Hand-over after the visit to a machine-moving contractor.

They shift lathes, presses and moulding machines inside finished factories. Today two people steer the front skate by a drawbar, close to the load. They want a remote-controlled electric moving skate for the front support point. Two passive skates, which they already own, stay under the rear and can be packed up to match.

**What it must do**
- Carry 10 t itself and tow 20 t on the passive skates, on level floors. Start the whole 30 t on a 1.5% grade.
- Run at 2 to 10 m/min.
- Turn on the spot under its 10 t without twisting the machine's foot. Painted concrete; allow a friction of 0.7.
- Run 3 hours at half power per charge. Their chargers and spares are 48 V.
- Obey an operator 10 m away. If he hits stop, or the signal drops, drive must cut within 0.5 s without relying on software, and the skate must hold on the grade.

**What it must fit**
- Load face no more than 200 mm above the floor, flat and at least 250 mm across.
- No more than 1,100 mm long and 750 mm wide, everything included.
- No more than 180 kg. It is slung from a small crane into pits and onto vans.
- Floor joints and drain rims stand up to 5 mm proud; the body must clear them.
- Floors carry swarf, dust and some oil. Slings and chains get dragged over the top.

**Business**
- 300 a year.
- Works cost no more than €4,500.
- We build it ourselves, as steel fabricators with a machine shop. Tooling money covers one small tool, with nothing for patterns or press dies. Welders are our bottleneck, so joints should locate themselves.

The designer's answer:

## What 30 tonnes asks of the floor

Four rollers share 10 t: 98.1 kN / 4 = 24.5 kN each. The full train weighs 294 kN, so the 1.5% grade alone takes 4.4 kN. Rolling resistance comes on top, and I want at least 2% for it.

Turning on the spot is the harder case. With the rollers 500 mm apart across and 228 mm lengthwise, each slides sideways while it drives.
- Grip per roller: 24.5 × 0.7 = 17.2 kN.
- Balancing the 250 mm drive lever against the 114 mm scrub lever leaves 7.1 kN of drive per roller.
- Torque per side: 2 × 7.1 kN × 67.5 mm = 960 N m. I estimate 1,080 N m with tread scrub.

## Spending 200 mm of height

Rollers of 135 mm fit under covers at 140. A 12 mm deck reaches 152, then come a 2 mm gap and a 24 mm disc: the load face is at 178. With a 160 mm roller, and the covers still below the deck, it would be at 203, over the limit.

## Layout choices

| Choice | Taken | Rejected, and why |
|---|---|---|
| Steering | Left and right roller pairs driven separately | A steered axle needs another bearing and motor, and sweeps an arc |
| Load support | Free disc on a needle thrust bearing | A plain greased disc at friction 0.1 adds 98 kN × 0.1225 m × 0.1 = 1.2 kN m, or 162 N m a side; 1,242 N m exceeds the drive's peak |
| Motors | Lengthwise, on right-angle heads | Crosswise, two motors with brakes take 2 × 152 = 304 mm; the bay is 264 mm wide |
| Reduction | 35:1 stock head plus our own spur gears | A head for the full torque is dearer, and a 130 mm frame at axle height would clear the floor by 2.5 mm |
| Battery | Hinged box behind | The 372 mm pack does not fit across the bay; a rigid box would put machine load on its casters |
| Chassis | Welded laser-cut plate | A casting needs a pattern |

## Drive: from 2.4 N m to 11.7 kN

Each side has a 750 W brushless motor. A 17-tooth pinion drives two 39-tooth wheels (module 2); the 17-tooth pinion on each drives a 41-tooth roller gear (module 2.5).

- Ratio: 35 × 39/17 × 41/17 = 193.7.
- Rated: 2.4 × 193.7 × 0.85 = 395 N m a side; both pull 790 / 0.0675 = 11.7 kN, 4% of the train's weight.
- Peak: 7.2 N m gives 1,185 N m a side, against 1,080 needed to spin.
- The head then gives about 210 N m; it is rated at 90 continuous and 240 peak.
- Speed: 10 m/min needs about 4,600 rpm of the 5,000 allowed. Full torque lasts to 6.6 m/min.
- The motor brake holds 2.5 × 193.7 = 484 N m a side. The grade needs 149.

The motors with their brakes end 6 mm behind the front plate, which therefore remains a cross beam.

## Rollers and the frame around them

Each roller has an 8 mm TPU tread, moulded onto a grooved steel core. That mould is the one tool we can afford. Two 33007 taper bearings run on a fixed 35 mm axle, held in an inner wall and the side plate. In a spin, side thrust can raise the inner wall's reaction to about 15 kN. At the middle of the inner bearing, 82 mm from the wall's middle, that bends the axle with 1,230 N m, or about 290 MPa before tooth load, so it is 42CrMo4.

The end bolt clamps the axle stack to the inner wall. A middle spacer, ground to each bearing pair, sets 0.02 to 0.08 mm of end play.

The end plates carry the side plates. With 20 kN at a side plate and 127 mm to the deck's edge, a 10 × 98 mm section sees about 160 MPa, and about 190 MPa at the cover screw's hole just outside it. Tenons on the inner and gear walls enter slots in the end plates, so these walls locate themselves for the welder. The deck, side plates, ribs, stays, ties, keepers and hitch ledges don't yet, and need tenons or slots too.

## Turning under a foot that stays still

The 220 × 270 mm thrust bearing is only 7 mm high. At a needle friction of 0.005 it twists the foot with 60 N m; even a 76 mm foot grips 250 N m at friction 0.1. Its deck seat is milled after welding, because welding distorts the plate. Two ribs cross beneath it. A centre pin in a bronze bush takes the towing force: 35.1 kN peak / (44 × 23 mm) = 35 MPa. A retainer under the pin keeps the disc on. Over the bearing the disc is 20 mm thick, and 10 t on a 76 mm foot bends it to about 290 MPa before the centre hole raises that; S355 yields at 345. It must be thicker, and 22 mm of height are left for that. Four stop bars stand round the foot, each with an M10 screw; between two plain bars a foot could still stand off centre. Set in pairs to the foot's size before it comes down, the screws centre feet of 76 to 196 mm from all sides. To come down between all four, a foot must first be lifted over their tops, at 213 mm. Where it can't be, turn the disc so that one bar leads, leave that bar out, and stop the skate with the opposite screw just short of the foot. The bars lift out when a foot needs the whole 300 mm face. Their pockets are blind, so dirt cannot fall through to the bearing.

## Pieces, materials and processes

| Pieces | Material | Process and what it asks |
|---|---|---|
| Walls, plates, ribs, deck, lugs | S355, mostly 10 and 12 mm | Laser, weld; bore gear centres before welding |
| Gear guards | S355, 2 mm | Laser, bend |
| Top covers | 304, 1.5 mm | Laser, polish; no paint for slings to scrape off |
| Nose, battery box | DC01, 1.5 and 2 mm | Laser, bend, weld |
| Gears, pinions | 16MnCr5 | Turn, hob, case-harden; hob run-out needed |
| Roller cores | C45 | Turn, grind seats |
| Axles, counter pins | 42CrMo4 | Turn, grind |
| Treads | TPU | Mould onto core |
| Disc, centre pin | S355 | Machine, weld together |
| Lifting rings | S355 bar, 18 mm | Bend, weld shut |

Bought: gearmotors, bearings, seals, battery, driver, contactor, switches, lamps, casters and radio.

## Power, cables and stopping

The pack holds 48 V × 60 Ah = 2,880 Wh. Three hours at 750 W takes 2,250 Wh, leaving 22%. Brakes, contactor, lamps and fan take 5%, so motors and driver must reach 82% together.

Two 16 mm² leads run from the box under the deck to the contactor and driver in the nose. Slack loops behind the cross rib let the plugs follow the box when it is unpinned. Grommets protect the leads through the cross rib and the front plate, and the antenna stands outside the steel.

The contactor coil and both brakes are fed through two stop channels in series. A radio relay drops out when the shoulder switch is thrown or the signal is lost, without the controller; the springs then apply the brakes.

The stop button on the battery box is under the machine in use, and one on the nose would turn under the load with the skate. The transmitter's switch is therefore the working stop, and a second button comes on a 4 m lead from a socket in the nose's right cheek. Its magnet foot, or a strap where the covers aren't steel, holds it at hand height on the outside of the machine, clear of its path. Each button opens both channels, and so does a pulled plug. The lead is tied up off the floor, with slack for the nose's turn. A crushed lead could bridge the contacts, so the button is tried before every move.

## Order of building and service

1. Weld each inner wall to its gear wall on the bench and ream the counter-pin holes in line. Weld the frame, bore the side plates' axle holes and mill the deck seat.
2. Fit bush, thrust bearing, disc and retainer.
3. Bolt on the nose through the empty roller bays.
4. Fit counter gears from below, then rollers and axles, then gearmotors.
5. Fit the electrics, hitch the box and join its plugs.
6. Fit guards, grease the gears from above, close the covers and plug in the stop lead.

For service, the bay covers open the gears to a grease gun, and the box comes off with two hitch pins and two plugs.

## Check against the brief

| Target | Verdict |
|---|---|
| Carry 10 t | Not met yet, treads above normal ratings; to be tested, and first worked out for unequal roller loads: at equal ones, axle at about 290 MPa before tooth load, bearing static safety about 1.4; disc too thin for small feet |
| Tow 20 t, start on 1.5% | To be tested; rated pull leaves 7.3 kN, 2.5%, for rolling |
| 2 to 10 m/min | 10 m/min takes 4,600 of 5,000 rpm, to be tested on a low battery; low-speed control to be tested |
| Spin at friction 0.7 | To be tested; estimated at 1,080 of 1,185 N m, stalls above about 0.77 |
| 3 h, 48 V | Pack is 48 V, but the buyer must say whether his chargers stop at its 54.6 V; run time to be tested |
| 10 m radio, stop in 0.5 s | Not met yet: relay designed for 0.2 s, but transmitter and receiver run on firmware; needs a stop radio that works by hardware alone, or the buyer's word on a certified one, then a test |
| Hold on grade | Met, 484 against 149 N m a side |
| Face ≤ 200 high, ≥ 250 across | Met, 178 and 300 mm, stop bars out |
| ≤ 1,100 × 750 mm | Met, 978 × 678 over stop button and ring keepers, rings hanging; the stop lead, plugged in, adds about 10 mm in front |
| ≤ 180 kg | To be tested by weighing; estimated at about 160 kg. Slinging met: at 180 kg and 45°, two of the four rings take 1.25 kN each, under 90 MPa in the bar |
| Clear 5 mm | 9.5 mm unloaded; tread squash to be tested |
| Swarf, dust, oil, slings | Gears cased and bearings covered, but the 2 mm gaps under the disc and beside the rollers are open; they need seals, to be tested |
| €4,500 | Not costed, to be done before release; stock heads, laser-cut plate and a single mould serve it |
| 300 a year, one tool | Tooling met, only the tread needs a mould; welding time to be tested once the missing tenons are in |

Trade-offs, of which only the last can stay as it is:
- The treads work far above normal wheel ratings. Short, slow moves only; never park under load. But every stop parks it under load, so the tread needs a harder grade, proved in our own load test for the most heavily loaded roller, moving and standing; it may cost grip or mark the paint. If none passes, the tread needs more width and so a wider frame, as only 99 mm lie between gear wall and side plate.
- The load must sit centrally. The disc tips only beyond about 120 mm, and the skate over its rollers beyond 114 mm, but 50 mm lengthwise already puts 72% on two of the rollers. The stop bars' screws centre feet of 76 to 196 mm, and smaller ones take longer screws. Larger feet, full-face ones too, need adjustable stops at the disc's edge or beyond it, which have to be worked out; axles and bearings must be worked out for the offset that remains, and for a 5 mm rim under one roller, which can leave two rollers with about 49 kN each. That may cost weight.
- Grinding a spacer for every roller costs labour.

The model below still has the old treads, the thin disc, the open gaps, the firmware stop radio, plates without tenons, no stops for feet over 196 mm, and axles and bearings worked out only for equal roller loads. I won't release it until all seven are put right.

design.py (build123d, millimetres) builds the pieces and their assembly, and ends with product, the parts list, where each made piece names the folder of its shop programs. Its other words: bodies: what moves as one, the first standing still; joins: how the copies of a body hold; joints: a tree, each at 0 in the pose drawn; stops: copies that meet at the end of a range; couples: gears, screws, belts and cables; rolls: how it runs on the floor; cables: drawn only; order: each copy with the way it comes from, and how far; show: about six seconds of the product at work; slack: loose by nature, but captive; along: threaded on before the wire is fixed; in_place: wound, tied or threaded where it sits; carries: the load of its use; yearly: how many are made in a year; spec: the ratings, loads, sizes and flows of such a product; drives: what moves each axis; tools: tool points with their payload. Part 1 of 4:

FILE: design.py
"""Radio-controlled electric machinery skate: carries 10 t on its turntable and tows 20 t.

The nose points to -y, so the skate's left side is +x. The origin lies on the floor under the turntable.
"""

from math import acos, atan2, cos, degrees, pi, radians, sin, sqrt, tan

from build123d import *


SIDES = (1, -1)  # left, right
ENDS = (-1, 1)  # front, rear
LEAD_IN, WELD_CHAMFER = 0.5, 3
TIGHT = 0.02  # interference of the bearing rings that turn

# Chassis
HALF_W, HALF_L = 310, 240
PLATE = 10
WALL_BOTTOM, WALL_TOP = 22, 140
END_BOTTOM = 42
SIDE_RAMP = 35
INNER_X = 132  # inner face of the inner walls
INNER_BOTTOM, INNER_RAMP = 12, (130, 215)  # their lower edge rises between these distances from the middle
GEAR_WALL_X, GEAR_WALL_T, NECK_ROOM, MESH_TRAVEL, STAY_Y, STAY_H = 195, 6, 96, 8, 95, 16
STAY_L, TOP_STAY_W = GEAR_WALL_X - INNER_X - PLATE, (20, 42)  # a top stay's widths at the inner wall and at the gear wall
TENON_Z, TENON_H, TENON_L, SLOT_PLAY, NARROWEST_SLOT = 91, 30, 8, 0.2, 7.2  # the walls' tenons in the end plates
DECK_HALF_W, DECK_T, DECK_R, DECK_EDGE = 178, 12, 4, 1.5
DECK_TOP = WALL_TOP + DECK_T
RIB_Y, FRONT_RIB_T, ARCH_HALF, ARCH_Z = 72, 15, 116, 110
RIB_WINDOW, RIB_WINDOW_AT = (66, 50), (80, 84)
TIE_L, TIE_W, TIE_T = HALF_W - PLATE - GEAR_WALL_X - GEAR_WALL_T, (176, 44), 5  # a bay tie's widths at the gear wall and at the side plate
GUARD_GAP, GUARD_LAP, GUARD_SCREW_X, TRAY_SCREW_X = 0.5, 3, (148, 168), 100
COVER_T, COVER_GAP = 1.5, 0.5
COVER_SCREW_X = (188, HALF_W - PLATE / 2)
COVER_SCREW_Y = HALF_L - PLATE / 2
COVER_TAP_DEPTH = 11
EDGE_DRILL_DEPTH = COVER_TAP_DEPTH + 3

# Lifting rings
RING_BAR, RING_R, RING_STRAIGHT, RING_SEAM = 18, 36, 88, 0.4
RING_PLAY = 1
RING_X, RING_Z = HALF_W + RING_BAR / 2 + RING_PLAY, 109
KEEPER_R, KEEPER_PITCH = 19, 72

# Rollers and final drive
TREAD_D, TREAD_W, TREAD_EDGE = 135, 90, 3
TREAD_KEY_W, TREAD_KEY_DEPTH, TREAD_KEYS = 6, 1.5, (-28, 0, 28)
AXLE_Y, AXLE_Z = 114, TREAD_D / 2
CORE_X, CORE_D, CORE_L, CORE_BORE, CORE_RELIEF_D, CORE_SHOULDER = 203, 119, 94, 54, 100, 5
CORE_GROOVE_PCD, CORE_GROOVE_W, CORE_GROOVE_DEPTH = 89, 16, 24
BEARING_BORE, BEARING_D, BEARING_W, BEARING_CUP_W = 35, 62, 21, 17  # 33007 taper roller bearing
AXLE_COLLAR, SEAL_W, BEARING_SUNK = 42, 7, (5, 8)  # shaft seal 42 x 62 x 7
CORE_SEATS = (BEARING_SUNK[0] + BEARING_W, CORE_L - BEARING_SUNK[1] - BEARING_W)
BEARING_X = (CORE_X + BEARING_SUNK[0], CORE_X + CORE_L - BEARING_SUNK[1])  # the cones' outer faces
AXLE_X, AXLE_D, AXLE_COLLAR_D, AXLE_STUB_D, AXLE_FLAT, AXLE_TAPER = INNER_X + 1, 34.98, 41.97, 24, 9, 3
AXLE_SEAT_L, AXLE_L = BEARING_X[1] - AXLE_X, HALF_W - 0.5 - AXLE_X
END_WASHER_D, END_WASHER_T, END_TAP_DEPTH = 44, 8, 20
SPACER_D, SPACER_BORE, SPACER_PLAY = 44, 35.2, 1
END_PLAY = 0.05  # of a roller's two bearings, within 0.03 either way
INNER_SPACER_L, MIDDLE_SPACER_L = BEARING_X[0] - INNER_X - PLATE, CORE_SEATS[1] - CORE_SEATS[0] + END_PLAY
FLAG_T, FLAG_R, FLAG_TAIL_R, FLAG_REACH, FLAG_PLAY = 8, 21.5, 14, 36, 0.3

# Spur gears: the pinion drives two counter wheels, and the counter pinion in each of them drives one roller
FIRST_MODULE, PINION_TEETH, WHEEL_TEETH = 2, 17, 39
MODULE, COUNTER_TEETH, GEAR_TEETH, BACKLASH = 2.5, 17, 41, 0.1
FIRST_CENTRES, SECOND_CENTRES = FIRST_MODULE * (PINION_TEETH + WHEEL_TEETH) / 2, MODULE * (COUNTER_TEETH + GEAR_TEETH) / 2
COUNTER_Y = (AXLE_Y ** 2 + FIRST_CENTRES ** 2 - SECOND_CENTRES ** 2) / (2 * AXLE_Y)
COUNTER_RISE = sqrt(FIRST_CENTRES ** 2 - COUNTER_Y ** 2)
COUNTER_FLOAT, COUNTER_HUB_D, COUNTER_HUB_PLAY, WHEEL_W = 0.5, 34, 0.04, 20
COUNTER_X = INNER_X + PLATE + COUNTER_FLOAT
WHEEL_HOLES, WHEEL_HOLE_D, WHEEL_HOLE_PCD = 6, 11, 55
COUNTER_L, COUNTER_HUB_L = GEAR_WALL_X - COUNTER_FLOAT - COUNTER_X, COUNTER_FLOAT + WHEEL_W
COUNTER_PIN_D, COUNTER_PIN_END_D, COUNTER_PIN_PLAY, COUNTER_BUSH_D, COUNTER_BUSH_L = 20, 16, 0.03, 23, 50  # ISO 3547 bush
COUNTER_PIN_ROOM = 1.2  # lengthwise, for the plate's thickness and the welds' shrinkage
GEAR_W, GEAR_NECK_D, GEAR_NECK_L, GEAR_SPIGOT, GEAR_RECESS_D, GEAR_RECESS = 28, 92, 10, 3, 58, 24
GEAR_L, GEAR_BORE, GEAR_SPIGOT_D = GEAR_W + GEAR_NECK_L, SPACER_D + SPACER_PLAY, BEARING_D - 0.06
GEAR_X = CORE_X - GEAR_L
GEAR_PCD, GEAR_SCREWS, GEAR_TAP_DEPTH, GEAR_SINK_D, GEAR_SINK = 76, 6, 16, 11, 7
DOWELS, DOWEL_D, DOWEL_L, DOWEL_ANGLE, DOWEL_ROOM, DOWEL_PLAY = 3, 8, 20, 30, 11, 0.1
DOWEL_WALL, DOWEL_SLOT = 1.5, 1  # ISO 8752 spring pins, which grip in holes of 8 H12 and give where the hardened gear's holes have moved

# Gearmotors: frame 104 heads with hollow shafts, frame 80 motors
FLANGE, FLANGE_T, FLANGE_PITCH, PILOT_D, PILOT_L = 104, 10, (60, 88), 55, 4
GEARHEAD_D, GEARHEAD_L, GEARHEAD_REACH, GEARHEAD_NECK = 90, 92, 72, 68
MOTOR_X = INNER_X - 58
MOTOR_FRAME, MOTOR_L, BRAKE_D, BRAKE_L = 80, 112, 76, 40
JOURNAL_D, SHAFT_D, SHAFT_ENDS = 38, 25, (-GEARHEAD_L - 1, PILOT_L + 1)
KEY_W, KEY_H, KEY_L, KEY_SUNK, KEYWAY_Z, KEYWAY_TO = 8, 7, 63, 4, -36, SHAFT_D / 2 + 3.3  # DIN 6885 A key
PINION_SHANK_D, PINION_COLLAR_D, PINION_FILLET = SHAFT_D - 0.02, 28.5, 0.8
PINION_TAIL, PINION_END = SHAFT_ENDS[0] + 0.5, PLATE + WHEEL_W + 2
OUTLET_X, OUTLET_Y = 13, -58

# Turntable
DISC_D, DISC_T, DISC_GAP = 300, 24, 2
DISC_Z = DECK_TOP + DISC_GAP
LOAD_Z = DISC_Z + DISC_T
GROOVE_FIRST, GROOVE_PITCH, GROOVES, GROOVE_DEPTH = 40, 12.5, 9, 1
GROOVE_RADII = [GROOVE_FIRST + k * GROOVE_PITCH for k in range(GROOVES)]
THRUST_BORE, THRUST_D, THRUST_WASHER, NEEDLE_D, NEEDLE_L, NEEDLES = 220, 270, 1, 5, 18, 90  # AXK 220270 with two AS washers
THRUST_H, THRUST_TRACK, THRUST_ROOM = NEEDLE_D + 2 * THRUST_WASHER, (THRUST_BORE + THRUST_D) / 4, THRUST_D + 0.6
THRUST_Z, DECK_SEAT_BORE = DECK_TOP - THRUST_WASHER, THRUST_BORE - 4
DISC_POCKET = THRUST_Z + THRUST_H - DISC_Z
CUP_D, CUP_H, DRAIN_PCD = 80, 20, 140
CUP_Z = DECK_TOP - CUP_H
PIN_D, PIN_SPIGOT_D, PIN_DROP = 44, 36, 0.5
PIN_L = THRUST_Z + THRUST_H - CUP_Z + PIN_DROP
PIN_TOP = PIN_L + DISC_T - DISC_POCKET - 1
BUSH_D, BUSH_FLANGE_D, BUSH_FLANGE_T, BUSH_TIGHT = 50, 58, 3, 0.08
PIN_JOURNAL_D = PIN_D - 2 * BUSH_TIGHT  # the bush closes when it is pressed in
RETAINER_D, RETAINER_T, RETAINER_PITCH, RETAINER_TAP_DEPTH = 55, 5, 26, 15
BAR_L, BAR_T, BAR_H, BAR_R, BAR_OFFSET, BAR_ANGLE = 160, 20, 35, 5, 108, -45
BAR_SCREW_Z, BAR_SCREW_L = 12, 80  # M10 screws that centre the foot
TAB_W, TAB_L, TAB_PITCH = 25, 11, 100
TAB_POCKET, TAB_POCKET_R = (TAB_W + 4, BAR_T + 1, TAB_L + 1), 3  # blind, so that no dirt falls on the bearing

# Sheet metal
SHEET, BEND_R = 2, 2
BEND_OUT = SHEET + BEND_R
CLINCH = {4: (5.4, 7.9), 5: (6.4, 8.7)}  # shank and body of the self-clinching nuts
CLEAR = {3: 3.4, 4: 4.5, 5: 5.5, 6: 6.6, 8: 9, 10: 11}

# Nose: its origin lies on the floor, under the face of the front plate
NOSE_L, NOSE_HALF_W, NOSE_REAR_Z, NOSE_FRONT_Z = 194, 190, 43, 65
NOSE_TILT = degrees(atan2(NOSE_FRONT_Z - NOSE_REAR_Z, NOSE_L))
CHEEK_ANGLE = degrees(atan2(NOSE_L, HALF_W - NOSE_HALF_W))
NOSE_FLANGE, NOSE_RELIEF, NOSE_LID_INSET, NOSE_TAB_W = 28, 2.6, 2, 60
NOSE_LID_SCREWS = [(-277, -16), (0, -16), (277, -16), (-174, -182), (174, -182)]
CLEAT_X, CLEAT_Z, CLEAT_T, NOSE_BOLT_X, NOSE_BOLT_Z = 264, (54, 122), 8, 282, (66, 110)
NOSE_BOLTS = [(s * NOSE_BOLT_X, z) for s in SIDES for z in NOSE_BOLT_Z]
LAMP_W, LAMP_H, LAMP_DEPTH, LAMP_BASE, LAMP_PITCH, LAMP_Z, LAMP_BOSS = 96, 29, 19, 3, 111, 102, 10
LENS_X = LAMP_W / 4
REFLECTOR_SIZE = (LAMP_W / 2 - 7, LAMP_H - 7, LAMP_DEPTH - 5)
DRIVER_Y, DRIVER_SIZE, DRIVER_HOLES, TERMINAL_Z = -135, (230, 100, 50), (244, 50), 36
DRIVER_PHASE_X, DRIVER_HALL_X, DRIVER_SIGNAL_X = (90, -64), (66, -88), -45
CONTACTOR_AT, CONTACTOR_SIZE, CONTACTOR_HOLES = (185, -58), (46, 50, 55), [(30, 18), (-30, -18)]
TAP_FUSE_AT, TAP_FUSE_SIZE, TAP_FUSE_HOLES = (232, -18), (30, 14, 16), [(22, 0), (-22, 0)]
FOOT_T = 3  # mounting feet of the driver, contactor and fuse holders
BOARD_AT, BOARD_SIZE, BOARD_R, STANDOFF_L = (-188, -52), (112, 76, 1.6), 3, 10
BOARD_HOLES = [(51, 33), (51, -33), (-51, 33), (-28, -33)]  # the last stands in from under the nose's flange
HEADERS = {  # place on the board, turn and poles; each voltage and duty has its own number of poles, so no plug fits a wrong header
    "J1": (34, 32, 0, 6), "J2": (-2, 32, 0, 10), "J3": (30, -32, 0, 4), "J4": (50, -16, 90, 3),
    "J5": (50, -3, 90, 3), "J6": (10, -32, 0, 2), "J7": (-4, -32, 0, 2), "J8": (50, 17, 90, 5), "J9": (-30, -8, 0, 7)}
HEADER_NAMES = {2: "Two-pole header", 3: "Brake header", 4: "Driver header", 5: "Contactor header", 6: "Supply header", 7: "Stop header", 10: "Control header"}
HEADER_PITCH, HEADER_H = 2.5, 10
STOP_SOCKET_X = 80  # on the right cheek, ahead of its lamp
STOP_BOX_AT, STOP_BOX_SIZE, STOP_BOX_DEPTH = (135, -195), (70, 70, 50), 26  # the second stop button's

# Cable ways
GROMMET_HOLE, GROMMET_BORE, GROMMET_LIP, GROMMET_LIP_T = 18, 13, 22, 2
TRUNK_Z, MOTOR_CABLE_Z, LANE_Z, LOOP_X = 88, 124, 130, 100
POWER_D, PHASE_D, SIGNAL_D = 8.5, 10, 6
PLUS_X, MINUS_X, SIGNAL_X = 26, 0, -26
POWER_X, POLE_PITCH, CONTROL_X = 31, 16, -32  # the box's two sockets
PLUG_WINDOWS, PLUG_WINDOW_H, PLUG_WINDOW_Z = ((POWER_X, 52), (CONTROL_X, 36)), 50, 84
TRUNK_WAYS = [(x, TRUNK_Z) for x in (PLUS_X, MINUS_X, SIGNAL_X)]
MOTOR_WAYS = [(s * MOTOR_X + k * OUTLET_X, MOTOR_CABLE_Z) for s in SIDES for k in (1, -1)]

# Hitch
HITCH_GAP, HITCH_X, HITCH_Z = 26, 250, 85
HITCH_Y = HALF_L + HITCH_GAP / 2
LUG_T, LUG_H, LUG_R, LUG_END, LUG_TAIL, LUG_PLAY, HITCH_PIN_D, HITCH_HOLE = 6, 24, 15, 11.2, 7, 1, 10, 10.3
HITCH_GRIP = PLATE + 2 * (LUG_T + LUG_PLAY)
BOX_LUG_X = [HITCH_X + k * (HITCH_GRIP - LUG_T) / 2 for k in (1, -1)]
HITCH_SWING = round(degrees(acos(LUG_END / LUG_R) - acos(HITCH_GAP / 2 / LUG_R)), 1)
CLIP_GROOVE, CLIP_PLAY = (8, 1.05), 0.8
LEDGE_W, LEDGE_L, LEDGE_GAP = 32, 19, 0.1
DOUBLER_X, DOUBLER_TOP = 215, 126

# Battery box: its origin lies on the floor, under the face of its front wall
BOX_Y, BOX_L, BOX_HALF_W, BOX_BOTTOM, BOX_TOP = HALF_L + HITCH_GAP, 256, 285, 32, 148
BOX_FLOOR = BOX_BOTTOM + SHEET
LID_HALF_W, LID_T, LID_FLAT, LID_SHOULDER, LID_FRONT_LIP, LID_REAR_LIP = 300, 1.5, 212, 106, 128, 88
TUB_REAR_TOP = LID_SHOULDER - 3
LID_SCREW_X, LID_SCREW_Z = 273, 137
POCKET, POCKET_Z = 90, 65
POCKET_X, POCKET_Y = BOX_HALF_W - SHEET - POCKET, BOX_L - SHEET - POCKET
CASTER_X, CASTER_Y, CASTER_PLATE, CASTER_HOLES, CASTER_D, CASTER_TRAIL, CASTER_T = 243, 214, 56, 42, 50, 16, 2.5
CASTER_DROP = CASTER_D / 2 - POCKET_Z
BATTERY_SIZE, BATTERY_Y, PAD_T, PAD_SQUEEZE = (372, 156, 106), 130, 5, 1.5
BATTERY_Z, STRAP_H = BOX_FLOOR + PAD_T - PAD_SQUEEZE, PAD_T - PAD_SQUEEZE + BATTERY_SIZE[2]
BATTERY_PLUS, BATTERY_MINUS, BATTERY_CHARGE, POST_L = (148, 52), (110, 88), (118, 80), 8  # y and z on its end faces
BUFFER_AT, BUFFER_SIZE = (188, 50), (32, 24, 10)
FOOT_AT, FOOT_D, FOOT_H, FOOT_STUD = (180, 22), 25, 20, 6
STRAP_X, STRAP_W, STRAP_FOOT, STRAP_SCREW_Y = 132, 40, 24, 93
FUSE_AT, FUSE_L, FUSE_HOLES = (-235, 85), 62, 42
BREAKER_AT, BREAKER_DEPTH, BREAKER_HOLES, BREAKER_WINDOW = (26, 70), 34, 50, (16, 32)
FAN_AT, FAN_SIZE, FAN_HOLES, FAN_T = (100, 100), 60, 50, 15
CHARGE_AT, CHARGE_D, CHARGE_OUT, CHARGE_HOLES, CHARGE_FUSE_AT = (190, 100), 24, 6, 36, (222, 110)
INSERT_DEPTH = 8  # tapped inserts of the parts that are screwed behind a wall
PANEL_Z, PANEL_HOLE = 62, 22
PANEL_DEPTH = 24
DISPLAY_X, DISPLAY_WINDOW, DISPLAY_HOLES = -36, (54, 28), 66
BUTTON_X, STOP_X, TAIL_LAMP_X = 18, 56, 94
LATCH_X, LATCH_HOLES_Z, LATCH_SLOT_Z = 160, (48, 60), 94
LATCH_T = 1.5
SOCKET_WINDOW, SOCKET_HOLES = (38, 17), 54
SOCKET_OUT, SOCKET_IN, PLUG_TONGUE, PLUG_L = 34, 11, (32, 11, 14), 34
SIGNAL_OUT, SIGNAL_IN, SIGNAL_PLUG_L = 14, 14, 40
VENT_X, VENT_Z, VENT_PITCH, VENTS = -150, 85, 10, 8
ANTENNA_AT, ANTENNA_L, RECEIVER_AT = (203, 128), 50, (120, 110)
RECEIVER_SIZE, RELAY_AT, RELAY_SIZE = (40, 26, 13), (120, 74), (40, 22, 16)

# Transmitter: its origin lies under the middle of its front edge
RADIO_AT, RADIO_ANGLE = (-115.5, -197), -31
RADIO_DEPTH, RADIO_FOOT_X, RADIO_INLAY = 44, 60, 0.6
GIMBAL_X, GIMBAL_Z, GIMBAL_D, GIMBAL_SUNK = 52.5, 102.5, 53, 12
KNOB_X, KNOB_Z, TOGGLE_X, TOGGLE_Z = 10.5, 147, 57, 144.5
SHOULDER_TOGGLE, SHOULDER_LEAN = (78, 22, 152), 28
KEY_X, KEY_Z, KEY_PITCH = 42.5, 30.5, 12.7
STEM_D, STEM_L, STICK_Z = 4, 5, 8  # of the sticks, knobs, keys and toggles
SCREEN_SIZE, SCREEN_Z = (66, 36), 30
HANDLE_HALF_W, HANDLE_Y, HANDLE_Z, HANDLE_FOOT_Z, HANDLE_WIRE = 47, 35, 176, 158, 3
FASCIA = [(-18.5, 137, 2), (-18.5, 102, 2), (-11, 95, 2), (11, 95, 2), (18.5, 102, 2), (18.5, 137, 2)]
KEY_PLATE = [(34, 52, 1), (34, 10, 1), (45, 10, 2), (51, 16, 2), (51, 52, 1)]
SWITCH_PLATE = [(33, 157, 1), (39, 137, 2), (78, 135, 1), (75, 147, 8)]

BOTTOM = (Align.CENTER, Align.CENTER, Align.MIN)
CUT = Mode.SUBTRACT
X, Y, Z = Vector(1, 0, 0), Vector(0, 1, 0), Vector(0, 0, 1)


# ---------------------------------------------------------------- features


def outline(corners, plane=Plane.XY):
    """A sketch through corners (x, y), or (x, y, radius) where it is rounded."""
    with BuildSketch(plane) as sketch:
        Polygon(*[c[:2] for c in corners], align=None)
        for x, y, radius in (c for c in corners if len(c) == 3):
            fillet(sketch.vertices().sort_by_distance((x, y, 0))[0], radius)
    return sketch.sketch


def mirrored(half):
    """The corners of a symmetric outline, from those of its +x half."""
    return [*half, *[(-c[0], *c[1:]) for c in reversed(half) if c[0]]]


def beside(points, distance):
    """The line that runs at a distance to the left of the line through points."""
    ways = [(Vector(b) - Vector(a)).normalized() for a, b in zip(points, points[1:])]
    left = [Vector(-w.Y, w.X) for w in (ways[0], *ways, ways[-1])]
    moved = [Vector(p) + (a + b) * (distance / (1 + a.dot(b))) for p, a, b in zip(points, left, left[1:])]
    return [(p.X, p.Y) for p in moved]


def bent(points, thick=SHEET):
    """The corners of a bent strip whose right-hand face runs through points."""
    right, left = list(points), beside(points, thick)
    for k, (a, b, c) in enumerate(zip(points, points[1:], points[2:]), 1):
        turns_left = (Vector(b) - Vector(a)).cross(Vector(c) - Vector(b)).Z > 0
        right[k] = (*right[k], BEND_R + thick * turns_left)
        left[k] = (*left[k], BEND_R + thick * (not turns_left))
    return right + left[::-1]


def prism(corners, depth, plane=Plane.XY, mode=Mode.ADD):
    extrude(outline(corners, plane), depth, dir=plane.z_dir, mode=mode)


def turned(corners, mode=Mode.ADD):
    """Revolves corners (radius, z) about the z axis."""
    revolve(outline(corners, Plane.XZ), Axis.Z, mode=mode)


def block(x0, x1, y0, y1, z0, z1, mode=Mode.ADD):
    with Locations(((x0 + x1) / 2, (y0 + y1) / 2, (z0 + z1) / 2)):
        Box(abs(x1 - x0), abs(y1 - y0), abs(z1 - z0), mode=mode)


def facing(at, way):
    return Location(Plane(Vector(at), z_dir=way))


def rod(at, way, d, length, mode=Mode.ADD):
    with Locations(facing(at, way)):
        Cylinder(d / 2, length, align=BOTTOM, mode=mode)


def drill(seats, d, depth):
    """Holes that run down from each seat, square to it."""
    with Locations(*[seat * Pos(0, 0, -depth) for seat in seats]):
        Cylinder(d / 2, depth, align=BOTTOM, mode=CUT)


def blind(seats, d, depth, tap=None):
    """Drilled holes with their points; tap: the size and depth of their thread."""
    drill(seats, d, depth)
    with Locations(*[seat * Pos(0, 0, -depth) * Rot(180, 0, 0) for seat in seats]):
        Cone(d / 2, 0, d / 2 / tan(radians(59)), align=BOTTOM, mode=CUT)
    if tap:
        drill(seats, *tap)


def under(seats, depth):
    return [seat * Pos(0, 0, -depth) for seat in seats]


def behind(seats, grip):
    """Where the nuts of the screws on these seats stand."""
    return [seat * Rot(180, 0, 0) for seat in under(seats, grip)]


def square(width, height=None):
    return [(a * width / 2, b * (height or width) / 2) for a in (1, -1) for b in (1, -1)]


def polar(diameter, count, start=0):
    angles = [radians(start + 360 * k / count) for k in range(count)]
    return [(diameter / 2 * cos(a), diameter / 2 * sin(a)) for a in angles]


def rims(part, *radii):
    """The circular edges of these radii."""
    return part.edges().filter_by(GeomType.CIRCLE).filter_by(lambda e: any(abs(e.radius - r) < 1e-3 for r in radii))


def teeth(module, count):
    """A 20 degree involute wheel with a tooth on +x."""
    pitch_r, angle = module * count / 2, radians(20)
    base_r, root_r, tip_r = pitch_r * cos(angle), pitch_r - 1.25 * module, pitch_r + module
    involute = lambda a: tan(a) - a
    half = lambda r: (pi * module / 2 - BACKLASH) / (2 * pitch_r) + involute(angle) - involute(acos(min(base_r / r, 1)))
    at = lambda r, a: (r * cos(a), r * sin(a))
    radii = [root_r + (tip_r - root_r) * k / 6 for k in range(7)]
    with BuildSketch() as sketch:
        with BuildLine():
            for k in range(count):
                middle, step = 2 * pi * k / count, 2 * pi / count
                Spline(*[at(r, middle - half(r)) for r in radii])
                ThreePointArc(at(tip_r, middle - half(tip_r)), at(tip_r, middle), at(tip_r, middle + half(tip_r)))
                Spline(*[at(r, middle + half(r)) for r in reversed(radii)])
                ThreePointArc(at(root_r, middle + half(root_r)), at(root_r, middle + step / 2), at(root_r, middle + step - half(root_r)))
        make_face()
    return sketch.sketch


# ---------------------------------------------------------------- places

NOSE = Pos(0, -HALF_L, 0)
BOX = Pos(0, BOX_Y, 0)
RADIO = Pos(*RADIO_AT, DECK_TOP) * Rot(0, 0, RADIO_ANGLE)
DISC = Pos(0, 0, DISC_Z) * Rot(0, 0, BAR_ANGLE)
BARS = [DISC * Rot(0, 0, turn) * Pos(0, BAR_OFFSET + BAR_T / 2, DISC_T) * Rot(90, 0, 0) for turn in (0, 90, 180, 270)]
CENTRING_SEATS = [bar * Pos(0, BAR_SCREW_Z, 0) * Rot(180, 0, 0) for bar in BARS]
STOP_BOX = Pos(*STOP_BOX_AT, DECK_TOP)
RAMP = Pos(0, 0, NOSE_REAR_Z) * Rot(-NOSE_TILT, 0, 0)  # underside of the nose's floor
DRIVER = RAMP * Pos(0, DRIVER_Y, SHEET)
CONTACTOR = RAMP * Pos(*CONTACTOR_AT, SHEET)
TAP_FUSE = RAMP * Pos(*TAP_FUSE_AT, SHEET)
BOARD = RAMP * Pos(*BOARD_AT, STANDOFF_L)
ROLLERS = [(side, end) for side in SIDES for end in ENDS]


def lengthwise(x):
    """A plate that stands along the skate, from x toward +x."""
    return Location(Plane.YZ.offset(x))


def crosswise(y):
    """A plate that stands across the skate, from y toward -y."""
    return Location(Plane.XZ.offset(-y))


def on_axle(side, end, x):
    """On a roller's axis (end 0: the pinion's), z outward and x to the rear."""
    return Location(Plane((side * x, end * AXLE_Y, AXLE_Z), x_dir=Y, z_dir=X * side))


def on_counter(side, end, x):
    """On the axis of a counter gear, z outward and x to the rear."""
    return Pos(0, end * COUNTER_Y, COUNTER_RISE) * on_axle(side, 0, x)


def meshed(side, count, mate, y, z):
    """Turns a gear into mesh with a mate that has a tooth to the rear; y, z: where the gear stands from that mate."""
    way = degrees(atan2(z, y))
    return Rot(0, 0, side * (way + 180 + (180 + way * mate) / count))


def cheek(side):
    """The middle of the nose's slanted face, with y upward and z outward."""
    way = Vector(side * sin(radians(CHEEK_ANGLE)), -cos(radians(CHEEK_ANGLE)), 0)
    return Plane((side * (HALF_W + NOSE_HALF_W) / 2, -NOSE_L / 2, 0), x_dir=Z.cross(way), z_dir=way)


def on_side(side, y, z):
    """On the outside of one of the box's side walls, y upward."""
    return Location(Plane((side * BOX_HALF_W, y, z), x_dir=Y * side, z_dir=X * side))


def on_panel(x, z=PANEL_Z):
    """On the outside of the box's rear wall, y upward."""
    return Location(Plane((x, BOX_L, z), x_dir=-X, z_dir=Y))


def on_front(x, z):
    """On the outside of the box's front wall, y upward."""
    return Location(Plane((x, 0, z), x_dir=X, z_dir=-Y))


def on_radio(x, z, sunk=0):
    return Location(Plane((x, sunk, z), x_dir=X, z_dir=-Y))


def shoulder(side):
    x, y, z = SHOULDER_TOGGLE
    return Pos(side * x, y, z) * Rot(0, side * SHOULDER_LEAN, 0)


LAMPS = [Location(cheek(side)) * Pos(0, LAMP_Z, 0) for side in SIDES]
STOP_SOCKET = Location(cheek(-1)) * Pos(STOP_SOCKET_X, LAMP_Z, 0)
LAMP_SEATS = [lamp * Pos(k * LAMP_PITCH / 2, 0, LAMP_BASE) for lamp in LAMPS for k in (1, -1)]
NOSE_LID_SEATS = [Pos(x, y, WALL_TOP + COVER_T) for x, y in NOSE_LID_SCREWS]
NOSE_BOLT_SEATS = [facing((x, PLATE, z), Y) for x, z in NOSE_BOLTS]
FLOOR_SEATS = [place * Pos(x, y, FOOT_T) for place, holes in ((DRIVER, square(*DRIVER_HOLES)), (CONTACTOR, CONTACTOR_HOLES), (TAP_FUSE, TAP_FUSE_HOLES)) for x, y in holes]
BOARD_SEATS = [BOARD * Pos(x, y, BOARD_SIZE[2]) for x, y in BOARD_HOLES]
HEADER_PLACES = {name: BOARD * Pos(x, y, BOARD_SIZE[2]) * Rot(0, 0, turn) for name, (x, y, turn, _) in HEADERS.items()}

BATTERY = Pos(0, BATTERY_Y, BATTERY_Z)
FUSE = Pos(*FUSE_AT, BOX_FLOOR)
BREAKER, FAN, CHARGE = on_side(1, *BREAKER_AT), on_side(1, *FAN_AT), on_side(1, *CHARGE_AT)
CHARGE_FUSE = Pos(*CHARGE_FUSE_AT, BOX_FLOOR) * Rot(0, 0, 90)
ANTENNA, RECEIVER, RELAY = on_side(-1, *ANTENNA_AT), on_side(-1, *RECEIVER_AT), on_side(-1, *RELAY_AT)
DISPLAY, SOCKET, SIGNAL = on_panel(DISPLAY_X), on_front(POWER_X, TRUNK_Z), on_front(CONTROL_X, TRUNK_Z)
PANEL_PLACES = [on_panel(x) for x in (BUTTON_X, STOP_X, TAIL_LAMP_X, -TAIL_LAMP_X)]
CASTERS = [Pos(side * CASTER_X, CASTER_Y, POCKET_Z) for side in SIDES]
CASTER_SEATS = [caster * Pos(x, y, -CASTER_T) * Rot(180, 0, 0) for caster in CASTERS for x, y in square(CASTER_HOLES)]
STRAP_SEATS = [Pos(side * STRAP_X, BATTERY_Y + end * STRAP_SCREW_Y, BOX_FLOOR + SHEET) for side in SIDES for end in ENDS]
FUSE_SEATS = [*[FUSE * Pos(k * FUSE_HOLES / 2, 0, FOOT_T) for k in (1, -1)], *[CHARGE_FUSE * Pos(x, y, FOOT_T) for x, y in TAP_FUSE_HOLES]]
FOOT_SEATS = [facing((side * FOOT_AT[0], FOOT_AT[1], BOX_BOTTOM), -Z) for side in SIDES]
LID_SEATS = [on_front(side * LID_SCREW_X, LID_SCREW_Z) * Pos(0, 0, LID_T) for side in SIDES]
LATCH_SEATS = [on_panel(side * LATCH_X, z) * Pos(0, 0, LATCH_T) for side in SIDES for z in LATCH_HOLES_Z]
SIDE_SEATS = [*[BREAKER * Pos(0, k * BREAKER_HOLES / 2, 0) for k in (1, -1)], *[FAN * Pos(x, y, 0) for x, y in square(FAN_HOLES)],
              *[CHARGE * Pos(k * CHARGE_HOLES / 2, 0, 0) for k in (1, -1)]]
TUB_SEATS = [*[DISPLAY * Pos(k * DISPLAY_HOLES / 2, 0, 0) for k in (1, -1)], *[SOCKET * Pos(k * SOCKET_HOLES / 2, 0, 0) for k in (1, -1)]]

KNOB_SEATS = [on_radio(side * KNOB_X, KNOB_Z) for side in SIDES]
KEY_SEATS = [on_radio(side * KEY_X, KEY_Z + k * KEY_PITCH) for side in SIDES for k in (-1, 0, 1)]
TOGGLE_SEATS = [seat for side in SIDES for seat in (on_radio(side * TOGGLE_X, TOGGLE_Z), shoulder(side))]

FLANGE_HOLES = square(*FLANGE_PITCH)
AXLE_HOLES = [(end * AXLE_Y, AXLE_Z) for end in ENDS]
COUNTER_HOLES = [(end * COUNTER_Y, AXLE_Z + COUNTER_RISE) for end in ENDS]
GEAR_HOLES, DOWEL_HOLES = polar(GEAR_PCD, GEAR_SCREWS), polar(GEAR_PCD, DOWELS, DOWEL_ANGLE)
TAB_SLOTS = square(TAB_PITCH, 2 * BAR_OFFSET)
RETAINER_HOLES = polar(RETAINER_PITCH, 2)
DRAIN_HOLES = polar(DRAIN_PCD, 4, 45)
CLEAT_HOLES = [(0, z - sum(CLEAT_Z) / 2) for z in NOSE_BOLT_Z]
SIDE_TAPS = [(end * (AXLE_Y + FLAG_REACH), AXLE_Z) for end in ENDS]
SIDE_EDGE_TAPS = [(end * COVER_SCREW_Y, WALL_TOP, PLATE / 2) for end in ENDS]
END_EDGE_TAPS = [(side * COVER_SCREW_X[0], WALL_TOP, PLATE / 2) for side in SIDES]
GUARD_TAPS = [(side * x, END_BOTTOM, PLATE / 2) for side in SIDES for x in GUARD_SCREW_X]
TRAY_TAPS = [(side * TRAY_SCREW_X, END_BOTTOM, PLATE / 2) for side in SIDES]
GUARD_HOLES = [(x, end * COVER_SCREW_Y) for x in GUARD_SCREW_X for end in ENDS]
TRAY_HOLES = [(side * TRAY_SCREW_X, y) for side in SIDES for y in (RIB_Y + PLATE / 2, COVER_SCREW_Y)]
BELLY_SEATS = [facing((x, y, END_BOTTOM - SHEET), -Z) for x, y in [*[(side * x, y) for side in SIDES for x, y in GUARD_HOLES], *TRAY_HOLES]]


# ---------------------------------------------------------------- welded chassis


def through(points, d, thick=PLATE):
    drill([Pos(x, y, thick) for x, y in points], d, thick)


def edge_taps(points, way=Y):
    blind([facing(p, way) for p in points], 4.2, EDGE_DRILL_DEPTH, (5, COVER_TAP_DEPTH))


def make_side_plate():  # its axle holes are bored from outside after welding, in line with the inner wall's
    with BuildPart() as plate:
        prism(mirrored([(HALF_L - SIDE_RAMP, WALL_BOTTOM), (HALF_L, END_BOTTOM), (HALF_L, WALL_TOP)]), PLATE)
        through(AXLE_HOLES, AXLE_COLLAR)
        chamfer(rims(plate, AXLE_COLLAR / 2).group_by(Axis.Z)[-1], LEAD_IN)
        through(SIDE_TAPS, 10)
        edge_taps(SIDE_EDGE_TAPS)
    return plate.part


def wall_blank(thick):
    """A wall between the end plates, with a tenon into each."""
    half, low, high = HALF_L - PLATE, TENON_Z - TENON_H / 2, TENON_Z + TENON_H / 2
    prism(mirrored([(INNER_RAMP[0], INNER_BOTTOM), (INNER_RAMP[1], END_BOTTOM), (half, END_BOTTOM),
                    (half, low), (half + TENON_L, low), (half + TENON_L, high), (half, high), (half, WALL_TOP)]), thick)


def make_inner_wall():  # all the gear centres are bored in one set-up, before it is welded
    with BuildPart() as wall:
        wall_blank(PLATE)
        through(AXLE_HOLES, BEARING_BORE)
        through(COUNTER_HOLES, COUNTER_PIN_D)
        through([(0, AXLE_Z)], PILOT_D)
        chamfer(rims(wall, BEARING_BORE / 2, COUNTER_PIN_D / 2, PILOT_D / 2), LEAD_IN)
        through([(x, AXLE_Z + y) for x, y in FLANGE_HOLES], 8)
    return wall.part


def make_gear_wall():  # carries the counter pins' outer ends, and parts the gears from the treads; the rollers' faces cover its arches
    with BuildPart() as wall:
        wall_blank(GEAR_WALL_T)
        with BuildSketch():
            with Locations(*[(end * (AXLE_Y + MESH_TRAVEL / 2), AXLE_Z) for end in ENDS]):
                SlotCenterToCenter(MESH_TRAVEL, NECK_ROOM)
                Rectangle(NECK_ROOM + MESH_TRAVEL, AXLE_Z, align=(Align.CENTER, Align.MAX))
        extrude(amount=GEAR_WALL_T, mode=CUT)
        through(COUNTER_HOLES, COUNTER_PIN_END_D, GEAR_WALL_T)
    return wall.part


def make_wall_stay():  # joins the foot of a gear wall to its inner wall; the counter wheels go in past it
    with BuildPart() as stay:
        Box(STAY_L, STAY_H, PLATE, align=BOTTOM)
    return stay.part


def make_top_stay():  # lies flat over each roller gear, and leads the tooth forces and the rollers' pull from the gear wall into the deck
    with BuildPart() as stay:
        prism(mirrored([(TOP_STAY_W[0] / 2, 0), (TOP_STAY_W[1] / 2, STAY_L)]), PLATE)
    return stay.part


def end_plate_blank():
    block(PLATE - HALF_W, HALF_W - PLATE, END_BOTTOM, WALL_TOP, 0, PLATE)
    for x, thick in ((INNER_X, PLATE), (GEAR_WALL_X, GEAR_WALL_T)):  # mortises, filled by plug welds
        wide = max(thick + SLOT_PLAY, NARROWEST_SLOT)
        with Locations(*[(side * (x + (wide - SLOT_PLAY) / 2), TENON_Z) for side in SIDES]):
            Box(wide, TENON_H + SLOT_PLAY, PLATE, align=BOTTOM, mode=CUT)
    edge_taps(END_EDGE_TAPS)
    edge_taps(GUARD_TAPS, -Y)


def make_front_plate():
    with BuildPart() as plate:
        end_plate_blank()
        through(TRUNK_WAYS + MOTOR_WAYS, GROMMET_HOLE)
        through(NOSE_BOLTS, CLEAR[8])
    return plate.part


def make_rear_plate():
    with BuildPart() as plate:
        end_plate_blank()
        lug_slots([side * HITCH_X for side in SIDES], PLATE, PLATE)
        with BuildSketch():  # windows that pass the box's two plugs as it swings, and as it stands on its feet
            for x, wide in PLUG_WINDOWS:
                with Locations((x, PLUG_WINDOW_Z)):
                    RectangleRounded(wide, PLUG_WINDOW_H, 10)
        extrude(amount=PLATE, mode=CUT)
        edge_taps(TRAY_TAPS, -Y)
    return plate.part


def make_cross_rib():  # under the rear of the turntable's bearing
    with BuildPart() as rib:
        block(-INNER_X, INNER_X, END_BOTTOM, WALL_TOP, 0, PLATE)
        through(TRUNK_WAYS, GROMMET_HOLE)
        with BuildSketch():
            with Locations(*[(side * RIB_WINDOW_AT[0], RIB_WINDOW_AT[1]) for side in SIDES]):
                RectangleRounded(*RIB_WINDOW, 15)
        extrude(amount=PLATE, mode=CUT)
        edge_taps(TRAY_TAPS, -Y)
    return rib.part


def make_front_rib():  # under the front of the turntable's bearing; it arches over the motors
    with BuildPart() as rib:
        prism(mirrored([(ARCH_HALF, ARCH_Z, 8), (ARCH_HALF, END_BOTTOM, 3), (INNER_X, END_BOTTOM), (INNER_X, WALL_TOP)]), FRONT_RIB_T)
    return rib.part


def make_bay_tie():  # lies flat between the rollers, leads their pull from the side plate to the top stays, and carries the cover
    with BuildPart() as tie:
        prism(mirrored([(TIE_W[0] / 2, 0), (TIE_W[1] / 2, TIE_L)]), TIE_T)
    return tie.part


def make_deck():
    with BuildPart() as deck:
        with BuildSketch():
            RectangleRounded(2 * DECK_HALF_W, 2 * HALF_L, DECK_R)
        extrude(amount=DECK_T)
        chamfer(deck.edges().group_by(Axis.Z)[-1], DECK_EDGE)
        through([(0, 0)], CUP_D + 0.4, DECK_T)
        through(DRAIN_HOLES, CLEAR[8], DECK_T)  # they drain the space under the disc
        with BuildSketch(Plane.XY.offset(DECK_T)):  # the thrust bearing's seat, milled flat after welding
            Circle(THRUST_ROOM / 2)
            Circle(DECK_SEAT_BORE / 2, mode=CUT)
        extrude(amount=-THRUST_WASHER, mode=CUT)
    return deck.part


def make_bearing_cup():  # holds the centre pin's bush
    with BuildPart() as cup:
        turned([(BUSH_D / 2, 0), (CUP_D / 2, 0), (CUP_D / 2, CUP_H), (BUSH_D / 2, CUP_H)])
        chamfer(rims(cup, CUP_D / 2).sort_by(Axis.Z)[-1], WELD_CHAMFER)
        chamfer([*rims(cup, BUSH_D / 2), rims(cup, CUP_D / 2).sort_by(Axis.Z)[0]], LEAD_IN)
    return cup.part


def make_gear_guard():  # the floor of a gear case; the gears are greased from above, with the bay cover off
    half = [(HALF_L + GUARD_LAP, END_BOTTOM), (INNER_RAMP[1], END_BOTTOM), (INNER_RAMP[0], INNER_BOTTOM - GUARD_GAP)]
    with BuildPart() as guard:
        prism(bent(mirrored(half)), GEAR_WALL_X + GEAR_WALL_T - INNER_X, Plane.YZ.offset(INNER_X))
        drill([Pos(x, y, END_BOTTOM) for x, y in GUARD_HOLES], CLEAR[5], SHEET)
    return guard.part


def make_cable_tray():  # under the leads' service loops
    with BuildPart() as tray:
        block(2 - INNER_X, INNER_X - 2, RIB_Y - GUARD_LAP, HALF_L + GUARD_LAP, 0, SHEET)
        fillet(tray.edges().filter_by(Axis.Z), 4)
        through(TRAY_HOLES, CLEAR[5], SHEET)
    return tray.part


def make_keeper():  # its origin lies on the ring's axis
    slot = RING_BAR / 2 + RING_PLAY
    with BuildPart() as keeper:
        with BuildSketch():
            for radius, mode in ((KEEPER_R, Mode.ADD), (slot, CUT)):
                Rectangle(slot, 2 * radius, align=(Align.MAX, Align.CENTER), mode=mode)
                Circle(radius, mode=mode)
            split(bisect_by=Plane.YZ.offset(-slot))
        extrude(amount=PLATE)
    return keeper.part


def make_lifting_ring():  # its origin lies on its upper straight; the seam in the lower one is welded shut but drawn open
    half, low = RING_STRAIGHT / 2, -2 * RING_R
    with BuildPart() as ring:
        with BuildLine() as path:
            Line((RING_SEAM / 2, low), (half, low))
            ThreePointArc((half, low), (half + RING_R, -RING_R), (half, 0))
            Line((half, 0), (-half, 0))
            ThreePointArc((-half, 0), (-half - RING_R, -RING_R), (-half, low))
            Line((-half, low), (-RING_SEAM / 2, low))
        with BuildSketch(Plane((RING_SEAM / 2, low, 0), z_dir=X)):
            Circle(RING_BAR / 2)
        sweep(path=path.wire())
    return ring.part


def hitch_lug(root, thick):  # the flat on its round head is the hitch's stop
    with BuildPart() as lug:
        rod((0, 0, 0), Z, 2 * LUG_R, thick)
        block(LUG_END, LUG_R, -LUG_R, LUG_R, 0, thick, CUT)
        block(-root, 0, -LUG_H / 2, LUG_H / 2, 0, thick)
        through([(0, 0)], HITCH_HOLE, thick)
    return lug.part


def make_hitch_ledge():  # the box's lugs rest on it, so that the pins go in and out free of weight
    with BuildPart() as ledge:
        prism(mirrored([(LEDGE_W / 2, 0), (LEDGE_W / 2, LEDGE_L, 3)]), LUG_T)
    return ledge.part


def make_chassis_lug():  # passes through the rear plate and is welded behind it
    return hitch_lug(HITCH_GAP / 2 + PLATE + LUG_TAIL, PLATE)


def make_box_lug():  # passes through the box's wall and its doubler, and is welded on both sides
    return hitch_lug(HITCH_GAP / 2 + SHEET + LUG_T + 2, LUG_T)


def lug_slots(xs, thick, depth, plane=Plane.XY):
    with BuildSketch(plane) as slots:
        with Locations(*[(x, HITCH_Z) for x in xs]):
            Rectangle(thick + SLOT_PLAY, LUG_H + SLOT_PLAY)
    extrude(slots.sketch, depth, mode=CUT)


def make_hitch_doubler():  # leads the moment at the hitch's stop into the box's side and floor
    with BuildPart() as doubler:
        block(DOUBLER_X, BOX_HALF_W - SHEET, BOX_FLOOR + BEND_R, DOUBLER_TOP, 0, LUG_T)
        lug_slots(BOX_LUG_X, LUG_T, LUG_T)
    return doubler.part


def make_hitch_pin():  # groove for a DIN 6799 8 clip
    r, near, far = HITCH_PIN_D / 2, -HITCH_GRIP - CLIP_PLAY, -HITCH_GRIP - CLIP_PLAY - CLIP_GROOVE[1]
    with BuildPart() as pin:
        turned([(0, 4), (7.5, 4), (8, 3.5), (8, 0), (r, 0), (r, near), (CLIP_GROOVE[0] / 2, near), (CLIP_GROOVE[0] / 2, far), (r, far), (r, far - 2.5), (r - 1, far - 3.5), (0, far - 3.5)])
    return pin.part


def make_bay_cover():  # the left one; the right one is turned end for end
    with BuildPart() as cover:
        block(DECK_HALF_W + COVER_GAP, HALF_W, -HALF_L, HALF_L, 0, COVER_T)
        fillet(cover.edges().filter_by(Axis.Z), 2)
        through([(x, end * COVER_SCREW_Y) for x in COVER_SCREW_X for end in ENDS], CLEAR[5], COVER_T)
    return cover.part


# ---------------------------------------------------------------- rollers and final drive


def keyed(middle):
    """The corners of the face between core and tread, upward through its three keying grooves."""
    r, low, half = CORE_D / 2, CORE_D / 2 - TREAD_KEY_DEPTH, TREAD_KEY_W / 2
    return [c for z in TREAD_KEYS for c in ((r, middle + z - half), (low, middle + z - half), (low, middle + z + half), (r, middle + z + half))]


def make_roller_core():  # ground N6 seats for two bearings back to back; grooved, knurled, phosphated and primed under the whole tread
    seat, (inner, outer) = (BEARING_D - TIGHT) / 2, CORE_SEATS
    with BuildPart() as core:
        turned([(seat, 0), (CORE_D / 2, 0), *keyed(CORE_L / 2), (CORE_D / 2, CORE_L), (seat, CORE_L), (seat, outer), (CORE_BORE / 2, outer), (CORE_BORE / 2, inner), (seat, inner)])
        rod((0, 0, inner + CORE_SHOULDER), Z, CORE_RELIEF_D, outer - inner - 2 * CORE_SHOULDER, CUT)
        chamfer(rims(core, seat, CORE_D / 2).filter_by(lambda e: not 0 < e.arc_center.Z < CORE_L), LEAD_IN)
        with BuildSketch(Plane.XY.offset(CORE_L)):
            Circle((CORE_GROOVE_PCD + CORE_GROOVE_W) / 2)
            Circle((CORE_GROOVE_PCD - CORE_GROOVE_W) / 2, mode=CUT)
        extrude(amount=-CORE_GROOVE_DEPTH, mode=CUT)
        blind([facing((x, y, 0), -Z) for x, y in GEAR_HOLES], 5, GEAR_TAP_DEPTH + 4, (6, GEAR_TAP_DEPTH))
        blind([facing((x, y, 0), -Z) for x, y in DOWEL_HOLES], DOWEL_D - 0.2, DOWEL_L / 2, (DOWEL_D, DOWEL_L / 2))
    return core.part


def make_tread():
    with BuildPart() as tread:
        turned([(CORE_D / 2, -TREAD_W / 2), (TREAD_D / 2, -TREAD_W / 2, TREAD_EDGE), (TREAD_D / 2, TREAD_W / 2, TREAD_EDGE), (CORE_D / 2, TREAD_W / 2), *keyed(0)[::-1]])
    return tread.part


def make_roller_gear():  # its spigot centres it in the core, and its bore centres the inner spacer
    with BuildPart() as gear:
        extrude(teeth(MODULE, GEAR_TEETH), GEAR_W)
        rod((0, 0, GEAR_W), Z, GEAR_NECK_D, GEAR_NECK_L)
        rod((0, 0, GEAR_L), Z, GEAR_SPIGOT_D, GEAR_SPIGOT)
        through([(0, 0)], GEAR_BORE, GEAR_L + GEAR_SPIGOT)
        through([(0, 0)], GEAR_RECESS_D, GEAR_RECESS)
        chamfer(rims(gear, GEAR_SPIGOT_D / 2).sort_by(Axis.Z)[-1], LEAD_IN)
        fillet([rims(gear, d / 2).sort_by(Axis.Z)[k] for d, k in ((GEAR_SPIGOT_D, 0), (GEAR_NECK_D, 0), (GEAR_RECESS_D, -1))], LEAD_IN)
        through(GEAR_HOLES, CLEAR[6], GEAR_L)
        through(GEAR_HOLES, GEAR_SINK_D, GEAR_SINK)
        blind([Pos(x, y, GEAR_L) for x, y in DOWEL_HOLES], DOWEL_D - 0.2, DOWEL_ROOM, (DOWEL_D + DOWEL_PLAY, DOWEL_ROOM))  # blind, so that the dowels can't walk out
    return gear.part


def make_counter_pinion():
    hub = COUNTER_HUB_D - COUNTER_HUB_PLAY
    with BuildPart() as pinion:
        extrude(Pos(0, 0, COUNTER_HUB_L) * teeth(MODULE, COUNTER_TEETH), COUNTER_L - COUNTER_HUB_L)
        rod((0, 0, 0), Z, hub, COUNTER_HUB_L)
        through([(0, 0)], COUNTER_BUSH_D, COUNTER_L)
        chamfer([*rims(pinion, COUNTER_BUSH_D / 2), rims(pinion, hub / 2).sort_by(Axis.Z)[0]], LEAD_IN)
        fillet(rims(pinion, hub / 2).sort_by(Axis.Z)[-1], PINION_FILLET)
    return pinion.part

def make_counter_wheel():  # welded on the counter pinion's hub, and hardened with it
    with BuildPart() as wheel:
        extrude(teeth(FIRST_MODULE, WHEEL_TEETH), WHEEL_W)
        through([(0, 0)], COUNTER_HUB_D, WHEEL_W)
        chamfer(rims(wheel, COUNTER_HUB_D / 2).sort_by(Axis.Z)[0], WELD_CHAMFER)
        chamfer(rims(wheel, COUNTER_HUB_D / 2).sort_by(Axis.Z)[-1], 1)
        through(polar(WHEEL_HOLE_PCD, WHEEL_HOLES, 30), WHEEL_HOLE_D, WHEEL_W)
    return wheel.part


def make_counter_pin():  # shut in between the gear wall and the gearhead's flange
    r, end, long = (COUNTER_PIN_D - COUNTER_PIN_PLAY) / 2, (COUNTER_PIN_END_D - COUNTER_PIN_PLAY) / 2, GEAR_WALL_X - INNER_X - COUNTER_PIN_ROOM
    tip = GEAR_WALL_X + GEAR_WALL_T - INNER_X
    with BuildPart() as pin:
        turned([(0, 0), (r - LEAD_IN, 0), (r, LEAD_IN), (r, long - LEAD_IN), (r - LEAD_IN, long), (end, long),
                (end, tip - LEAD_IN), (end - 1, tip + LEAD_IN), (0, tip + LEAD_IN)])
    return pin.part


KEY_AT = Plane((SHAFT_D / 2 - KEY_SUNK, 0, KEYWAY_Z), x_dir=Z, z_dir=X)


def make_pinion():  # cut on its own shank, which is keyed in the gearhead's hollow shaft
    r, collar = PINION_SHANK_D / 2, PINION_COLLAR_D / 2
    with BuildPart() as pinion:
        extrude(Pos(0, 0, PLATE) * teeth(FIRST_MODULE, PINION_TEETH), PINION_END - PLATE)
        turned([(0, PINION_TAIL), (r - 1, PINION_TAIL), (r, PINION_TAIL + 1), (r, SHAFT_ENDS[1], PINION_FILLET), (collar, SHAFT_ENDS[1]), (collar, PLATE), (0, PLATE)])
        with BuildSketch(KEY_AT):
            SlotOverall(KEY_L, KEY_W)
        extrude(amount=KEY_H, mode=CUT)
        blind([facing((0, 0, PINION_TAIL), -Z)], 8.5, END_TAP_DEPTH + 4, (10, END_TAP_DEPTH))
    return pinion.part


def make_end_washer():  # on the inner ends of the pinions and the axles
    with BuildPart() as washer:
        rod((0, 0, 0), Z, END_WASHER_D, END_WASHER_T)
        through([(0, 0)], CLEAR[10], END_WASHER_T)
    return washer.part


def make_axle():  # its end bolt draws collar, cones and spacers against the inner wall, which takes the roller's thrust both ways
    r, collar, stub, end = AXLE_D / 2, AXLE_COLLAR_D / 2, AXLE_STUB_D / 2, AXLE_L + FLAG_T
    with BuildPart() as axle:
        turned([(0, 0), (r - 1, 0), (r, AXLE_TAPER), (r, AXLE_SEAT_L), (collar - LEAD_IN, AXLE_SEAT_L), (collar, AXLE_SEAT_L + 1), (collar, AXLE_L),
                (stub, AXLE_L), (stub, end - 1), (stub - 1, end), (0, end)])
        block(AXLE_FLAT, stub, -stub, stub, AXLE_L, end, CUT)
        blind([facing((0, 0, 0), -Z)], 8.5, END_TAP_DEPTH + 4, (10, END_TAP_DEPTH))
    return axle.part


def make_axle_flag():  # slides on the axle's flat, and keeps it from turning
    with BuildPart() as flag:
        lean = acos((FLAG_R - FLAG_TAIL_R) / FLAG_REACH)
        head, tail = (FLAG_R * cos(lean), FLAG_R * sin(lean)), (FLAG_REACH + FLAG_TAIL_R * cos(lean), FLAG_TAIL_R * sin(lean))
        with BuildSketch():
            Circle(FLAG_R)
            with Locations((FLAG_REACH, 0)):
                Circle(FLAG_TAIL_R)
            Polygon((head[0], -head[1]), (tail[0], -tail[1]), tail, head, align=None)
        extrude(amount=FLAG_T)
        with BuildSketch():
            Circle((AXLE_STUB_D + FLAG_PLAY) / 2)
            split(bisect_by=Plane.YZ.offset(AXLE_FLAT + FLAG_PLAY / 2), keep=Keep.BOTTOM)
        extrude(amount=FLAG_T, mode=CUT)
        through([(FLAG_REACH, 0)], CLEAR[10], FLAG_T)
    return flag.part


def make_inner_spacer():
    with BuildPart() as spacer:
        turned([(SPACER_BORE / 2, 0), (SPACER_D / 2, 0), (SPACER_D / 2, INNER_SPACER_L), (SPACER_BORE / 2, INNER_SPACER_L)])
        chamfer(rims(spacer, SPACER_BORE / 2), LEAD_IN)
    return spacer.part


def make_middle_spacer():  # ground to the gap measured between its own two cones, plus their end play; two collars centre it in the core until the axle is in
    r, collar = SPACER_D / 2, (CORE_BORE - SPACER_PLAY) / 2
    end = [(SPACER_BORE / 2, 0), (r, 0), (r, 2), (collar, 2), (collar, CORE_SHOULDER), (r, CORE_SHOULDER)]
    with BuildPart() as spacer:
        turned([*end, *[(x, MIDDLE_SPACER_L - z) for x, z in reversed(end)]])
        chamfer(rims(spacer, SPACER_BORE / 2), LEAD_IN)
    return spacer.part


RACEWAY = [(29, BEARING_W - BEARING_CUP_W), (26, BEARING_W)]


def make_bearing_inner():  # the cone, with its rollers and cage
    with BuildPart() as ring:
        turned([(BEARING_BORE / 2, 0, 1), (24.5, 0), (24.5, 2), *RACEWAY, (23, BEARING_W - 2), (22, BEARING_W), (BEARING_BORE / 2, BEARING_W)])
    return ring.part


def make_bearing_outer():
    with BuildPart() as ring:
        turned([RACEWAY[0], (BEARING_D / 2, RACEWAY[0][1]), (BEARING_D / 2, BEARING_W, 1), RACEWAY[1]])
    return ring.part


def make_roller_seal():  # toward the gear case the bearings are open to its grease
    r, outside = AXLE_COLLAR_D / 2, BEARING_D / 2
    with BuildPart() as seal:
        turned([(r, 1), (r + 3, 1), (r + 3, SEAL_W - 2), (outside - 2, SEAL_W - 2), (outside - 2, 0), (outside, 0), (outside, SEAL_W), (r, SEAL_W)])
    return seal.part


def make_gearhead():  # z is the output's axis, from the mounting face; the motor lies toward -x
    motor_z = MOTOR_X - INNER_X
    with BuildPart() as case:
        with BuildSketch():
            RectangleRounded(FLANGE, FLANGE, 8)
        extrude(amount=-FLANGE_T)
        rod((0, 0, 0), -Z, GEARHEAD_D, GEARHEAD_L)
        fillet(rims(case, GEARHEAD_D / 2).sort_by(Axis.Z)[0], 4)
        with BuildSketch(Plane((-GEARHEAD_REACH, 0, motor_z), x_dir=Y, z_dir=X)):
            RectangleRounded(GEARHEAD_NECK, GEARHEAD_NECK - 10, 8)
        extrude(amount=GEARHEAD_REACH)
        with BuildSketch(Plane((-GEARHEAD_REACH, 0, motor_z), x_dir=Y, z_dir=X)):
            RectangleRounded(MOTOR_FRAME, MOTOR_FRAME, 8)
        extrude(amount=9)
        rod((0, 0, 0), Z, PILOT_D - 0.04, PILOT_L)
        chamfer(rims(case, PILOT_D / 2 - 0.02).sort_by(Axis.Z)[-1], LEAD_IN)
        drill([Pos(0, 0, PILOT_L)], JOURNAL_D + 0.06, GEARHEAD_L + PILOT_L)
        drill([Pos(x, y, 0) for x, y in FLANGE_HOLES], CLEAR[8], FLANGE_T)
    return case.part
